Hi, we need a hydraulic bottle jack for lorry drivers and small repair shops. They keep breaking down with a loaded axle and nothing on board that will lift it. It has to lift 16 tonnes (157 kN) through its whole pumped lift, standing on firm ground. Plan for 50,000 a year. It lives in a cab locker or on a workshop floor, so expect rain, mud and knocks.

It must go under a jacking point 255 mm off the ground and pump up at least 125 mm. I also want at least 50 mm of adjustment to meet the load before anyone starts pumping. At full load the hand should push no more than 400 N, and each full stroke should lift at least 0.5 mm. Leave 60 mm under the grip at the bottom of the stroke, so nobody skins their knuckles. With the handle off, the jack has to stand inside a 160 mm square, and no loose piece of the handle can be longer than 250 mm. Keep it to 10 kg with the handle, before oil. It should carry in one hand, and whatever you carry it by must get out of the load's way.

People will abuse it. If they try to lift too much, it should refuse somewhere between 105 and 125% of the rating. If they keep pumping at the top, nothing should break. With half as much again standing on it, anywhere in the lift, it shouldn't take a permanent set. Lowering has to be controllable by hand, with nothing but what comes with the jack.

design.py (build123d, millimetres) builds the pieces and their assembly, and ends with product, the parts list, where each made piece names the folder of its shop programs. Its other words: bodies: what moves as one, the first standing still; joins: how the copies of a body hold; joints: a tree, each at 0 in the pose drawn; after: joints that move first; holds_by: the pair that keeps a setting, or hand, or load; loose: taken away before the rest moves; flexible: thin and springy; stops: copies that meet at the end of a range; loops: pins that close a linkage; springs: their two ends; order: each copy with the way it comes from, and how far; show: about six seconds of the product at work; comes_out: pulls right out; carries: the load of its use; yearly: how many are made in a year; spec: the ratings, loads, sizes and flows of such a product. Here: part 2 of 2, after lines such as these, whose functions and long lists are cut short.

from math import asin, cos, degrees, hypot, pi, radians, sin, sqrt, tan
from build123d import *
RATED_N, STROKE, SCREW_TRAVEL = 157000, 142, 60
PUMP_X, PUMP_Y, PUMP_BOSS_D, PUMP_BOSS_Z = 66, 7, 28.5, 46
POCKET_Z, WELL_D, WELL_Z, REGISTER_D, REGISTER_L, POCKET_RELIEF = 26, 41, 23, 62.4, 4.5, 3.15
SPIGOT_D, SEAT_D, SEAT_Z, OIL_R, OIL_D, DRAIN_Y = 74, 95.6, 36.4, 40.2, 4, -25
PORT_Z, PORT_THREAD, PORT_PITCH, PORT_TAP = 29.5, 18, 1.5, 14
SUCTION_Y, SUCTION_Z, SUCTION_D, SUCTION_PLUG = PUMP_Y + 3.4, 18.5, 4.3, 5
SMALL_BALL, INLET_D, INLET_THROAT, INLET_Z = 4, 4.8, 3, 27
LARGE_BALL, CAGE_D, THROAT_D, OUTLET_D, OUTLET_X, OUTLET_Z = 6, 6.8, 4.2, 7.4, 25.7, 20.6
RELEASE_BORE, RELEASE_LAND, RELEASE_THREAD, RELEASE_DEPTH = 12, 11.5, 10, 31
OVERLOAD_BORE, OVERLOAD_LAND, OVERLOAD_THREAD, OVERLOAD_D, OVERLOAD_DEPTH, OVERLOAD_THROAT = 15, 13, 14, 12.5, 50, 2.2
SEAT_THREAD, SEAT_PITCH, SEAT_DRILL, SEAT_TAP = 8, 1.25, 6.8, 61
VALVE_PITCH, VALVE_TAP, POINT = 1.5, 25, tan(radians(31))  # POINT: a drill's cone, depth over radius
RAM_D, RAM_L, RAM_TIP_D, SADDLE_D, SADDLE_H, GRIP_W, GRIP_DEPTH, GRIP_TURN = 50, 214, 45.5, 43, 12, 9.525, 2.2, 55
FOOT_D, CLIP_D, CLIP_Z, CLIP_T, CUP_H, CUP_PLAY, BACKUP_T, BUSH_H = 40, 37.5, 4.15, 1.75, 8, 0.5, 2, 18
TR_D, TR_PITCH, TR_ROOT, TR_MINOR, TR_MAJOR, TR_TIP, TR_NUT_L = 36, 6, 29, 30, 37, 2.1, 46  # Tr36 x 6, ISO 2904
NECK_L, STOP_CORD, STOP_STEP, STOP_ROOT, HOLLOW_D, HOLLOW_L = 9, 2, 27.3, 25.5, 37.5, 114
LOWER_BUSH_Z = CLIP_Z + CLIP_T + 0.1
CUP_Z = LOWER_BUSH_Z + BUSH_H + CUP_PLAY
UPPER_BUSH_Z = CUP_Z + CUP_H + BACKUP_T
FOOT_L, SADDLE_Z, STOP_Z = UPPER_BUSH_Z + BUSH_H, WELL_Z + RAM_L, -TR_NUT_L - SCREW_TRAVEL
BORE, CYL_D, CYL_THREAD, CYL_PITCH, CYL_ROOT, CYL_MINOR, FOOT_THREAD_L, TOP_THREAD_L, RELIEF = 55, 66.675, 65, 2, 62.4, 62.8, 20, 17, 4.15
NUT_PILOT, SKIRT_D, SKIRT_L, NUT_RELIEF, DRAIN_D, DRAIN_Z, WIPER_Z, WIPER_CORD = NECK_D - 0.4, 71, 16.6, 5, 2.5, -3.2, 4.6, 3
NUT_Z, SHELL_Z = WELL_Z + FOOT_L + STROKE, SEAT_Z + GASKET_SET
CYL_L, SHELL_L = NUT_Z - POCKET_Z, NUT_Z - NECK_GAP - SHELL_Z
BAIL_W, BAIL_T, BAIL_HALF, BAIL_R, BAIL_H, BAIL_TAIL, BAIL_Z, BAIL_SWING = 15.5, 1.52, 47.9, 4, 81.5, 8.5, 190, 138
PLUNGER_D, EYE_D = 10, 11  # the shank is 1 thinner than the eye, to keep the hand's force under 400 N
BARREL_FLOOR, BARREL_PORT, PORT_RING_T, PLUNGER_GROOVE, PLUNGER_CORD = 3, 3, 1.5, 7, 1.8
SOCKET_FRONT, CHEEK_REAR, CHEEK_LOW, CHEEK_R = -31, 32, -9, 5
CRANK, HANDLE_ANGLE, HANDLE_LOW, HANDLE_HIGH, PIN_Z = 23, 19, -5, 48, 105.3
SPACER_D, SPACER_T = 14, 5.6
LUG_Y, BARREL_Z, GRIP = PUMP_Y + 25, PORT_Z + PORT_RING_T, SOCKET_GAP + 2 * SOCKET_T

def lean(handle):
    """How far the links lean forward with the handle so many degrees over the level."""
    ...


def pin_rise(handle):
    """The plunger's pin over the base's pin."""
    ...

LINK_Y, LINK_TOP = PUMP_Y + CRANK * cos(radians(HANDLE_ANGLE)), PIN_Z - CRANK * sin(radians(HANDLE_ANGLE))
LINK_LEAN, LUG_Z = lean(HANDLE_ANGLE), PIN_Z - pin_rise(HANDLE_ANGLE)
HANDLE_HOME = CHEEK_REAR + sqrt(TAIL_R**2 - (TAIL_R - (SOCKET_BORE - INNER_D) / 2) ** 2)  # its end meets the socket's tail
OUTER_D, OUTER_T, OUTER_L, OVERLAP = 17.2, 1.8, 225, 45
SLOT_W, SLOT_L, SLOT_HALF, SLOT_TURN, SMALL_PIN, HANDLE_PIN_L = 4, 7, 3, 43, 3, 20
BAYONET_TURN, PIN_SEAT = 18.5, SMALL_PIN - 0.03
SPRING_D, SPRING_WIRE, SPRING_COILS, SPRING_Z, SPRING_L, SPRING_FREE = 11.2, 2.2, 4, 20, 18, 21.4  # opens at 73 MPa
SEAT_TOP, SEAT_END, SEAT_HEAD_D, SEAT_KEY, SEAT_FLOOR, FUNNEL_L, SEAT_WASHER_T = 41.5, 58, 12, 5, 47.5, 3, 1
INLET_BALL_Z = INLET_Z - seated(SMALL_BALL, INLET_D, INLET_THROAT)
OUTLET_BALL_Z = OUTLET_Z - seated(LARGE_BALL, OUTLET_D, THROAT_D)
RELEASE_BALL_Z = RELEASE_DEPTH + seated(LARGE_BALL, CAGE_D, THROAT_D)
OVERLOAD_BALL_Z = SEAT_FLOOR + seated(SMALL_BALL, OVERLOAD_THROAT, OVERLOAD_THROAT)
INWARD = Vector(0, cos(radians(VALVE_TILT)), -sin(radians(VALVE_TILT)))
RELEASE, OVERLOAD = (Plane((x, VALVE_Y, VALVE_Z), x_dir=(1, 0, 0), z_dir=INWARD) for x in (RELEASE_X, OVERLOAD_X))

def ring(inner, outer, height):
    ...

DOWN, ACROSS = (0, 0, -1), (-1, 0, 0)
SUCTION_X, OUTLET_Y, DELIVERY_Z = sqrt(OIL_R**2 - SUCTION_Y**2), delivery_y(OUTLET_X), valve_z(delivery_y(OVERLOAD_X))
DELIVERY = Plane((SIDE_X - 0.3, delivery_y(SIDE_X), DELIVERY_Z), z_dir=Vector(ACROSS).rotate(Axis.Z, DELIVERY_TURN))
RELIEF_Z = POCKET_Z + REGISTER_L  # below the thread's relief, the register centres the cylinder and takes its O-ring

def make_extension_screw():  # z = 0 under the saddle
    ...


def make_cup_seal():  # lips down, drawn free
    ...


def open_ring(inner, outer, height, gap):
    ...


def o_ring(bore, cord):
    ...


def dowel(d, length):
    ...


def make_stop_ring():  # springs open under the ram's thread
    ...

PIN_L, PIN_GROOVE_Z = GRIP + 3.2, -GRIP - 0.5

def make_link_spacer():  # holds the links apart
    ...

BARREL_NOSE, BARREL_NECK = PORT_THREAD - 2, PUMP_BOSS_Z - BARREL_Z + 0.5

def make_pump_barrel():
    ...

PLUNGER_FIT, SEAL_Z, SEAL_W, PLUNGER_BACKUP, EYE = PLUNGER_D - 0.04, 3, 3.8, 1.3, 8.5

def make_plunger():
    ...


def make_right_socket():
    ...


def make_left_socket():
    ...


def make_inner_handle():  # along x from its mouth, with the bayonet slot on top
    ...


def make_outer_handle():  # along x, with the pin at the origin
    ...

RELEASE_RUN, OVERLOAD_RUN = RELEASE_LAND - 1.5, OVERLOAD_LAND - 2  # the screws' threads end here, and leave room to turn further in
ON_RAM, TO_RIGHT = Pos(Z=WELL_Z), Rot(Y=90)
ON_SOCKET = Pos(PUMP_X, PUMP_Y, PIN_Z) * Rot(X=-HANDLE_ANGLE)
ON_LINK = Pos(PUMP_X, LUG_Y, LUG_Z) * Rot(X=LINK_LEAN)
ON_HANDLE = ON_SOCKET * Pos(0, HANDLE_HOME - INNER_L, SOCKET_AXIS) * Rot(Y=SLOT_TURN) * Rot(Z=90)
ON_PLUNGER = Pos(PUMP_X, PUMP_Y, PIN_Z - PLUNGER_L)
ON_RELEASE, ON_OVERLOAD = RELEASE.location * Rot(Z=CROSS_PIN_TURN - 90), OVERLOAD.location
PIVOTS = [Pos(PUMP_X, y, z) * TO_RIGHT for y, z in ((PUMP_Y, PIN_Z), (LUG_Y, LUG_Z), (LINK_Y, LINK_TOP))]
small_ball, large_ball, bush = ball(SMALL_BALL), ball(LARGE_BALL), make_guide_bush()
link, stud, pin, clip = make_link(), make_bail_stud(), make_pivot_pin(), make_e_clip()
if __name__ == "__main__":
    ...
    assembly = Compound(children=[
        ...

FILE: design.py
        *[ON_RAM * Pos(Z=z) * bush for z in (UPPER_BUSH_Z, LOWER_BUSH_Z)],  # Guide bush
        ON_RAM * Pos(Z=CUP_Z + CUP_H) * ring(FOOT_D, BORE - 0.05, BACKUP_T),  # Ram backup ring-1
        ON_RAM * Pos(Z=CUP_Z) * make_cup_seal(),  # Cup seal-1
        ON_RAM * Pos(Z=LOWER_BUSH_Z - CLIP_T) * open_ring(CLIP_D, FOOT_D + 6, CLIP_T, 5),  # Circlip-1

        Pos(Z=SADDLE_Z) * Rot(Z=GRIP_TURN) * make_extension_screw(),  # Extension screw-1
        Pos(Z=SADDLE_Z + STOP_Z - STOP_CORD / 2) * make_stop_ring(),  # Stop ring-1
        Pos(PUMP_X, PUMP_Y, PORT_Z) * ring(12, BARREL_NOSE, PORT_RING_T),  # Barrel washer-1
        Pos(PUMP_X, PUMP_Y, BARREL_Z) * Rot(Z=10) * make_pump_barrel(),  # Pump barrel-1
        ON_PLUNGER * make_plunger(),  # Plunger-1
        ON_PLUNGER * Pos(Z=SEAL_Z + (SEAL_W - PLUNGER_BACKUP) / 2) * o_ring(PLUNGER_GROOVE, PLUNGER_CORD),  # Plunger O-ring-1
        ON_PLUNGER * Pos(Z=SEAL_Z + SEAL_W - PLUNGER_BACKUP) * open_ring(PLUNGER_GROOVE, PLUNGER_FIT, PLUNGER_BACKUP, 0.2),  # Plunger backup ring-1
        ON_SOCKET * make_right_socket(),  # Right socket-1
        ON_SOCKET * make_left_socket(),  # Left socket-1
        *[ON_LINK * Rot(Z=turn) * link for turn in (0, 180)],  # Link
        PIVOTS[2] * Pos(Z=-SPACER_T / 2) * make_link_spacer(),  # Link spacer-1
        *[pivot * Pos(Z=GRIP / 2) * pin for pivot in PIVOTS],  # Pivot pin
        *[pivot * Pos(Z=GRIP / 2 + PIN_GROOVE_Z - 0.72) * clip for pivot in PIVOTS],  # E-clip
        ON_HANDLE * make_inner_handle(),  # Inner handle-1
        ON_HANDLE * Pos(X=SLOT_L) * make_outer_handle(),  # Outer handle-1
        ON_HANDLE * Pos(SLOT_L, 0, 0.1 - OUTER_D / 2) * dowel(SMALL_PIN, HANDLE_PIN_L),  # Handle pin-1
    ])

ORANGE, X, Z, OUT = "#f58a12 paint", [1, 0, 0], [0, 0, 1], list(-INWARD)
RATED_BAR, SCREW_TURN = round(10 * RATED_N / (pi * BORE**2 / 4)), 360 * SCREW_TRAVEL / TR_PITCH
PUMP_RANGE, RELEASE_OPEN = [HANDLE_LOW - HANDLE_ANGLE, HANDLE_HIGH - HANDLE_ANGLE], 360
INLET_LIFT, OUTLET_LIFT, OVERLOAD_LIFT = SMALL_BALL / 4, LARGE_BALL / 4, 0.5
PLUNGER_RANGE = [pin_rise(handle) - pin_rise(HANDLE_ANGLE) for handle in (HANDLE_LOW, HANDLE_HIGH)]
RESERVOIR, PUMP_ROOM, RAM_ROOM = [0, OIL_R, 2 * SEAT_Z], [PUMP_X, PUMP_Y, BARREL_Z + 8], [0, BORE / 2 - 2, POCKET_Z + 1]
TOWARD_HAND, SOCKET_MOUTH = list(-ON_HANDLE.x_axis.direction), list(ON_HANDLE.position)


def made(folder, material, finish=ORANGE, **more):
    return {"folder": folder, "material": material, "finish": finish, **more}


def thread(male, d, pitch, start, end):
    return {"male": male, "d": d, "pitch": pitch, "from": list(start), "to": list(end)}


def z_thread(male, d, pitch, low, high):
    return thread(male, d, pitch, (0, 0, low), (0, 0, high))


def put(copy, way, travel, **more):
    return {"put": copy if isinstance(copy, list) else [copy], "from": way, "travel": travel, **more}


def group(name, first, *steps):
    return {"group": name, "steps": [{"put": [first]}, *steps]}


def in_valve(valve, depth):
    return list(valve.origin + INWARD * depth)


product = {
    "name": "Hydraulic bottle jack, 16 t",
    "yearly": 50000,
    "pieces": {  # the 0.4 litres of oil are left out, and each piece lists the paint that the jack gets as a whole
        "Base": made("base", "ductile iron", threads=[
            z_thread(False, CYL_THREAD, CYL_PITCH, RELIEF_Z + POCKET_RELIEF, PUMP_BOSS_Z),
            thread(False, PORT_THREAD, PORT_PITCH, (PUMP_X, PUMP_Y, PUMP_BOSS_Z), (PUMP_X, PUMP_Y, PUMP_BOSS_Z - PORT_TAP)),
            thread(False, RELEASE_THREAD, VALVE_PITCH, in_valve(RELEASE, RELEASE_LAND), in_valve(RELEASE, VALVE_TAP)),
            thread(False, OVERLOAD_THREAD, VALVE_PITCH, in_valve(OVERLOAD, OVERLOAD_LAND), in_valve(OVERLOAD, VALVE_TAP)),
            thread(False, SEAT_THREAD, SEAT_PITCH, in_valve(OVERLOAD, OVERLOAD_DEPTH), in_valve(OVERLOAD, SEAT_TAP))]),
        "Cylinder": made("cylinder", "alloy steel 42CrMo4", "steel", threads=[z_thread(True, CYL_THREAD, CYL_PITCH, REGISTER_L + 0.5, FOOT_THREAD_L), z_thread(True, CYL_THREAD, CYL_PITCH, CYL_L - TOP_THREAD_L, CYL_L - 1)]),
        "Shell": made("shell", "steel DC01"),
        "Lower gasket": made("lower_gasket", "rubber NBR", "black rubber"),
        "Top nut": made("top_nut", "steel C45", threads=[z_thread(False, CYL_THREAD, CYL_PITCH, -SKIRT_L, -NUT_RELIEF)]),
        "Filler plug": made("filler_plug", "rubber NBR", "black rubber"),
        "Bail": made("bail", "structural steel S355"),
        "Bail stud": made("bail_stud", "cold-heading steel C10C"),
        "Ram": made("ram", "steel C45"),  # only its rim is orange; the shank is chromed
        "Guide bush": made("guide_bush", "sintered steel", "steel"),
        "Extension screw": made("extension_screw", "steel C45"),  # only its saddle is orange; the thread is bare and greased
        "Stop ring": made("stop_ring", "spring steel", "blackened steel", flexible=True),
        "Pump barrel": made("pump_barrel", "alloy steel 42CrMo4", threads=[z_thread(True, PORT_THREAD, PORT_PITCH, 4.5, BARREL_NECK)]),
        "Plunger": made("plunger", "alloy steel 42CrMo4", "hard chrome"),
        "Right socket": made("right_socket", "structural steel S355"),
        "Left socket": made("left_socket", "structural steel S355"),
        "Link": made("link", "steel C45"),
        "Link spacer": made("link_spacer", "sintered steel"),
        "Pivot pin": made("pivot_pin", "bolt steel 23MnB4"),
        "Inner handle": made("inner_handle", "structural steel S355"),
        "Outer handle": made("outer_handle", "steel C45", inside="blackened steel"),  # dark mill scale inside
        "Release screw": made("release_screw", "bolt steel 23MnB4", threads=[z_thread(True, RELEASE_THREAD, VALVE_PITCH, RELEASE_RUN, VALVE_TAP - 3)]),
        "Overload adjuster": made("overload_adjuster", "cold-heading steel C10C", "zinc steel", threads=[z_thread(True, OVERLOAD_THREAD, VALVE_PITCH, OVERLOAD_RUN, SPRING_Z)]),
        "Overload seat": made("overload_seat", "bolt steel 23MnB4", "blackened steel", threads=[z_thread(True, SEAT_THREAD, SEAT_PITCH, OVERLOAD_DEPTH, SEAT_END)]),
        "Ball carrier": made("ball_carrier", "cold-heading steel C10C", "steel"),
        "Overload spring": made("overload_spring", "spring steel", "steel"),
        "Cap": made("cap", "PP", "#f53c14 plastic"),
        "Passage plug": {"bought": "sealing expander for oil passages, 7 x 7.5, 1000 bar", "material": "steel", "finish": ORANGE},
        "Suction plug": {"bought": "sealing expander for oil passages, 5 x 5.5", "material": "steel", "finish": ORANGE},
        "Strainer": {"bought": "mesh suction strainer 5.5 x 13, spigot 4", "material": "stainless steel 304", "finish": "stainless"},
        "Inlet ball": {"bought": "BALL 4"},
        "Overload ball": {"bought": "BALL 4"},
        "Outlet ball": {"bought": "BALL 6"},
        "Release ball": {"bought": "BALL 6"},
        "Release O-ring": {"bought": "ORING 9.5x1.5", "material": "rubber NBR"},
        "Adjuster O-ring": {"bought": "ORING 12.5x1.5", "material": "rubber NBR"},
        "Plunger O-ring": {"bought": "ORING 7x1.8", "material": "rubber NBR"},
        "Ram O-ring": {"bought": "ORING 49x3", "material": "rubber NBR"},
        "Shell O-ring": {"bought": "ORING 72x2.5", "material": "rubber NBR"},

        "Foot ring": {"bought": "ORING 59x2", "material": "TPU"},  # polyurethane, 90 Shore A
        "Cross pin": {"bought": "hardened dowel pin ISO 8734 3 x 22", "material": "bearing steel 100Cr6", "finish": ORANGE},
        "Handle pin": {"bought": "ISO2338 3x20", "finish": ORANGE},
        "E-clip": {"bought": "DIN6799 6"},
        "Seat washer": {"bought": "copper sealing ring DIN 7603 A 8 x 11.5 x 1", "material": "copper", "finish": "copper"},
        "Barrel washer": {"bought": "copper sealing ring DIN 7603 A 12 x 16 x 1.5", "material": "copper", "finish": "copper"},
        "Cup seal": {"bought": "U-cup piston seal 40 x 55 x 8, polyurethane, 1000 bar", "material": "TPU", "finish": "blue rubber"},
        "Ram backup ring": {"bought": "backup ring 40 x 55 x 2, 1000 bar", "material": "PA6", "finish": "white plastic"},
        "Plunger backup ring": {"bought": "split backup ring 7 x 10 x 1.3", "material": "PTFE", "finish": "white plastic", "flexible": True},
        "Circlip": {"bought": "circlip DIN 471 40 x 1.75", "material": "spring steel", "finish": "blackened steel", "flexible": True},
    },
    "bodies": {
        "frame": ["Base-1"],
        "ram": ["Ram-1", "Guide bush-1", "Ram backup ring-1", "Cup seal-1", "Guide bush-2", "Circlip-1"],
        "screw": ["Extension screw-1", "Stop ring-1"],
        "bail": ["Bail-1"],
        "plunger": ["Plunger-1", "Plunger O-ring-1", "Plunger backup ring-1"],
        "socket": ["Right socket-1", "Left socket-1", "Link spacer-1", "Pivot pin-1", "E-clip-1", "Pivot pin-3", "E-clip-3"],
        "link": ["Link-1", "Link-2"],
        "handle": ["Inner handle-1"],
        "grip": ["Outer handle-1", "Handle pin-1"],
        "release": ["Release screw-1", "Release O-ring-1", "Cross pin-1"],
        "release ball": ["Release ball-1"],
        "inlet ball": ["Inlet ball-1"],
        "outlet ball": ["Outlet ball-1"],
        "overload ball": ["Overload ball-1", "Ball carrier-1"],
    },
    "joins": [
        ["Bail stud-1", "Shell-1", "weld"], ["Bail stud-2", "Shell-1", "weld"],  # projection welds
        ["Right socket-1", "Left socket-1", "weld"],  # a seam along crown and tail, and spot welds through the lips
        ["Passage plug-1", "Base-1", "press"], ["Suction plug-1", "Base-1", "press"],
        ["Strainer-1", "Base-1", "press"], ["Cap-1", "Base-1", "press"], ["Cross pin-1", "Release screw-1", "press"], ["Handle pin-1", "Outer handle-1", "press"],
        ["Filler plug-1", "Shell-1", "snap"], ["Stop ring-1", "Extension screw-1", "snap"],  # the ring has 2 of end play in its grooves
    ],
    "joints": [
        {"name": "lift", "type": "slide", "on": "frame", "moves": "ram", "at": [0, 0, NUT_Z], "axis": Z, "range": [0, STROKE], "after": {"bail": BAIL_SWING}, "holds_by": "load"},
        {"name": "extend", "type": "screw", "on": "ram", "moves": "screw", "at": [0, 0, SADDLE_Z], "axis": Z, "pitch": TR_PITCH, "range": [0, SCREW_TURN], "after": {"bail": BAIL_SWING}},
        {"name": "bail", "type": "hinge", "on": "frame", "moves": "bail", "at": [0, 0, BAIL_Z], "axis": list(ACROSS), "range": [-BAIL_SWING, BAIL_SWING], "holds_by": "hand"},
        {"name": "plunger", "type": "slide", "on": "frame", "moves": "plunger", "at": [PUMP_X, PUMP_Y, PIN_Z], "axis": Z, "range": PLUNGER_RANGE},
        {"name": "pump", "type": "hinge", "on": "plunger", "moves": "socket", "at": [PUMP_X, PUMP_Y, PIN_Z], "axis": list(ACROSS), "range": PUMP_RANGE, "holds_by": ["Plunger O-ring-1", "Pump barrel-1"]},  # the oil under the plunger bears more of the handle's weight than the seal does
        {"name": "link", "type": "hinge", "on": "frame", "moves": "link", "at": [PUMP_X, LUG_Y, LUG_Z], "axis": X, "range": [lean(0) - LINK_LEAN, lean(HANDLE_HIGH) - LINK_LEAN]},
        {"name": "handle", "type": "slide", "on": "socket", "moves": "handle", "at": SOCKET_MOUTH, "axis": TOWARD_HAND, "range": [0, HANDLE_HOME - SOCKET_FRONT], "loose": True},
        {"name": "bayonet", "type": "hinge", "on": "handle", "moves": "grip", "at": SOCKET_MOUTH, "axis": TOWARD_HAND, "range": [-BAYONET_TURN, BAYONET_TURN], "holds_by": "hand"},  # at the slot's entry the grip also pulls out
        {"name": "release", "type": "screw", "on": "frame", "moves": "release", "at": in_valve(RELEASE, 0), "axis": OUT, "pitch": VALVE_PITCH, "range": [0, 8 * 360], "comes_out": True},  # oil-tight for two turns
        # The balls' ranges are their working lifts; their rooms allow a little more
        {"name": "release ball", "type": "slide", "on": "frame", "moves": "release ball", "at": in_valve(RELEASE, RELEASE_BALL_Z), "axis": OUT, "range": [0, VALVE_PITCH], "after": {"release": RELEASE_OPEN}, "holds_by": "load"},
        {"name": "inlet", "type": "slide", "on": "frame", "moves": "inlet ball", "at": [PUMP_X, SUCTION_Y, INLET_BALL_Z], "axis": Z, "range": [0, INLET_LIFT], "holds_by": "load"},
        {"name": "outlet", "type": "slide", "on": "frame", "moves": "outlet ball", "at": [OUTLET_X, OUTLET_Y, OUTLET_BALL_Z], "axis": Z, "range": [0, OUTLET_LIFT], "holds_by": "load"},
        {"name": "overload", "type": "slide", "on": "frame", "moves": "overload ball", "at": in_valve(OVERLOAD, OVERLOAD_BALL_Z), "axis": OUT, "range": [0, OVERLOAD_LIFT], "holds_by": "load"},
    ],
    "loops": [{"between": ["link", "socket"], "at": [PUMP_X, LINK_Y, LINK_TOP], "axis": X}],
    "stops": [
        {"joint": "lift", "at": 0, "between": ["Ram-1", "Base-1"]},
        {"joint": "lift", "at": STROKE, "between": ["Guide bush-1", "Top nut-1"]},
        {"joint": "extend", "at": 0, "between": ["Extension screw-1", "Ram-1"]},
        {"joint": "extend", "at": SCREW_TURN, "between": ["Stop ring-1", "Ram-1"]},
        {"joint": "pump", "at": PUMP_RANGE[0], "between": ["Plunger-1", "Pump barrel-1"]},
        {"joint": "pump", "at": PUMP_RANGE[1], "between": ["Right socket-1", "Link-1"]},
        {"joint": "handle", "at": 0, "between": ["Inner handle-1", "Right socket-1"]},
        {"joint": "bail", "at": BAIL_SWING, "between": ["Bail-1", "Shell-1"]},
        {"joint": "bail", "at": -BAIL_SWING, "between": ["Bail-1", "Shell-1"]},
    ],
    "springs": [
        {"copy": "Overload spring-1", "from": ["frame", in_valve(OVERLOAD, SPRING_Z)], "to": ["overload ball", in_valve(OVERLOAD, SPRING_Z + SPRING_L)]},
    ],
    "order": [
        {"put": ["Base-1"]},
        put("Passage plug-1", list(-DELIVERY.z_dir), 15), put("Suction plug-1", X, 15),
        put(["Outlet ball-1", "Inlet ball-1", "Strainer-1"], Z, 45),  # each ball is tapped to coin its seat
        group("seat", "Overload seat-1", put("Seat washer-1", list(INWARD), 15)), put("@seat", OUT, 70),  # with the base on its back; 16 N m
        put(["Overload ball-1", "Release ball-1"], OUT, 60), put("Ball carrier-1", OUT, 55), put("Overload spring-1", OUT, 50),
        group("adjuster", "Overload adjuster-1", put("Adjuster O-ring-1", OUT, 15)), put("@adjuster", OUT, 35),
        group("release", "Release screw-1", put("Cross pin-1", list(ON_RELEASE.x_axis.direction), 25), put("Release O-ring-1", list(INWARD), 30)), put("@release", OUT, 40),
        put("Foot ring-1", Z, 30), put("Cylinder-1", Z, 30), put("Lower gasket-1", Z, 190),
        group("screw", "Extension screw-1", put("Stop ring-1", DOWN, 15)),
        group("ram", "Ram-1", put("@screw", Z, 120, lead=TR_PITCH, at=[0, 0, SADDLE_Z]),
              *[put(copy, DOWN, 55) for copy in ("Guide bush-1", "Ram backup ring-1", "Cup seal-1", "Guide bush-2", "Circlip-1")]),
        put("@ram", Z, 200),
        group("nut", "Top nut-1", put("Ram O-ring-1", Z, 20), put("Shell O-ring-1", DOWN, 25)),
        group("shell", "Shell-1", put("Bail-1", Z, 45), put("Bail stud-1", X, 10), put("Bail stud-2", ACROSS, 10), put("Filler plug-1", [0, 1, 0], 10),
              {"put": ["@nut"], "path": [[0, 0, 20], [0, -100, 0]]}),
        put("@shell", Z, 220),  # the nut alone turns: 400 N m seat it on the cylinder, and the cylinder on the base
        put("Barrel washer-1", Z, 25), put("Pump barrel-1", Z, 25),
        group("plunger", "Plunger-1", put("Plunger backup ring-1", DOWN, 15), put("Plunger O-ring-1", DOWN, 15)), put("@plunger", Z, 45),
        group("lever", "Right socket-1", put("Left socket-1", ACROSS, 10), put(["Link-1", "Link-2"], DOWN, 25), put("Link spacer-1", DOWN, 75), put("Pivot pin-3", X, 30), put("E-clip-3", Z, 12)), put("@lever", Z, 40),
        put(["Pivot pin-1", "Pivot pin-2"], X, 30), put(["E-clip-1", "E-clip-2"], Z, 12),
        put("Cap-1", OUT, 15),
        group("grip", "Outer handle-1", put("Handle pin-1", list(ON_HANDLE.z_axis.direction), 25)),
        put("Inner handle-1", TOWARD_HAND, 80),
        put("@grip", TOWARD_HAND, 55, turn={"at": SOCKET_MOUTH, "axis": TOWARD_HAND, "angle": BAYONET_TURN}),
    ],
    "show": [
        {"move": {"bail": BAIL_SWING}, "seconds": 0.6},
        {"move": {"extend": 2160}, "seconds": 0.9},
        *[stroke for k in (1, 2, 3) for stroke in (
            {"move": {"pump": PUMP_RANGE[1], "inlet": INLET_LIFT, "outlet": 0}, "seconds": 0.45},
            {"move": {"pump": PUMP_RANGE[0], "inlet": 0, "outlet": OUTLET_LIFT, "lift": 40 * k}, "seconds": 0.55})],
        {"move": {"outlet": 0, "release": RELEASE_OPEN}, "seconds": 0.5},
        {"move": {"release ball": VALVE_PITCH, "lift": 0}, "seconds": 1},
    ],
    "carries": [{"on": ["Extension screw-1"], "newtons": RATED_N}],
    "spec": {
        "grams": 9600,
        "loads": [{"in": "Cylinder-1", "bar": RATED_BAR}, {"in": "Pump barrel-1", "bar": RATED_BAR}, {"joint": "pump", "newtons": 400}, {"on": "Bail-1", "newtons": 100, "way": Z}],
        "work": [{"drive": "pump", "by": "arm", "out": "plunger", "travel": 18.4, "newtons": round(RATED_N * (PLUNGER_D / BORE) ** 2)}],
        "flows": [
            {"of": "oil", "bar": 1, "in": RESERVOIR, "out": PUMP_ROOM, "open": {"inlet": INLET_LIFT}, "shut": {"inlet": 0}, "bore": 2},
            {"of": "oil", "bar": RATED_BAR, "in": PUMP_ROOM, "out": RAM_ROOM, "open": {"outlet": OUTLET_LIFT}, "shut": {"outlet": 0}, "bore": 2},
            {"of": "oil", "bar": RATED_BAR, "in": RAM_ROOM, "out": RESERVOIR, "open": {"release": RELEASE_OPEN, "release ball": VALVE_PITCH}, "shut": {"release": 0, "release ball": 0}, "bore": 2},
            {"of": "oil", "bar": RATED_BAR, "in": PUMP_ROOM, "out": RESERVOIR, "open": {"overload": OVERLOAD_LIFT}, "shut": {"overload": 0}, "bore": 1.5},
        ],
    },
}
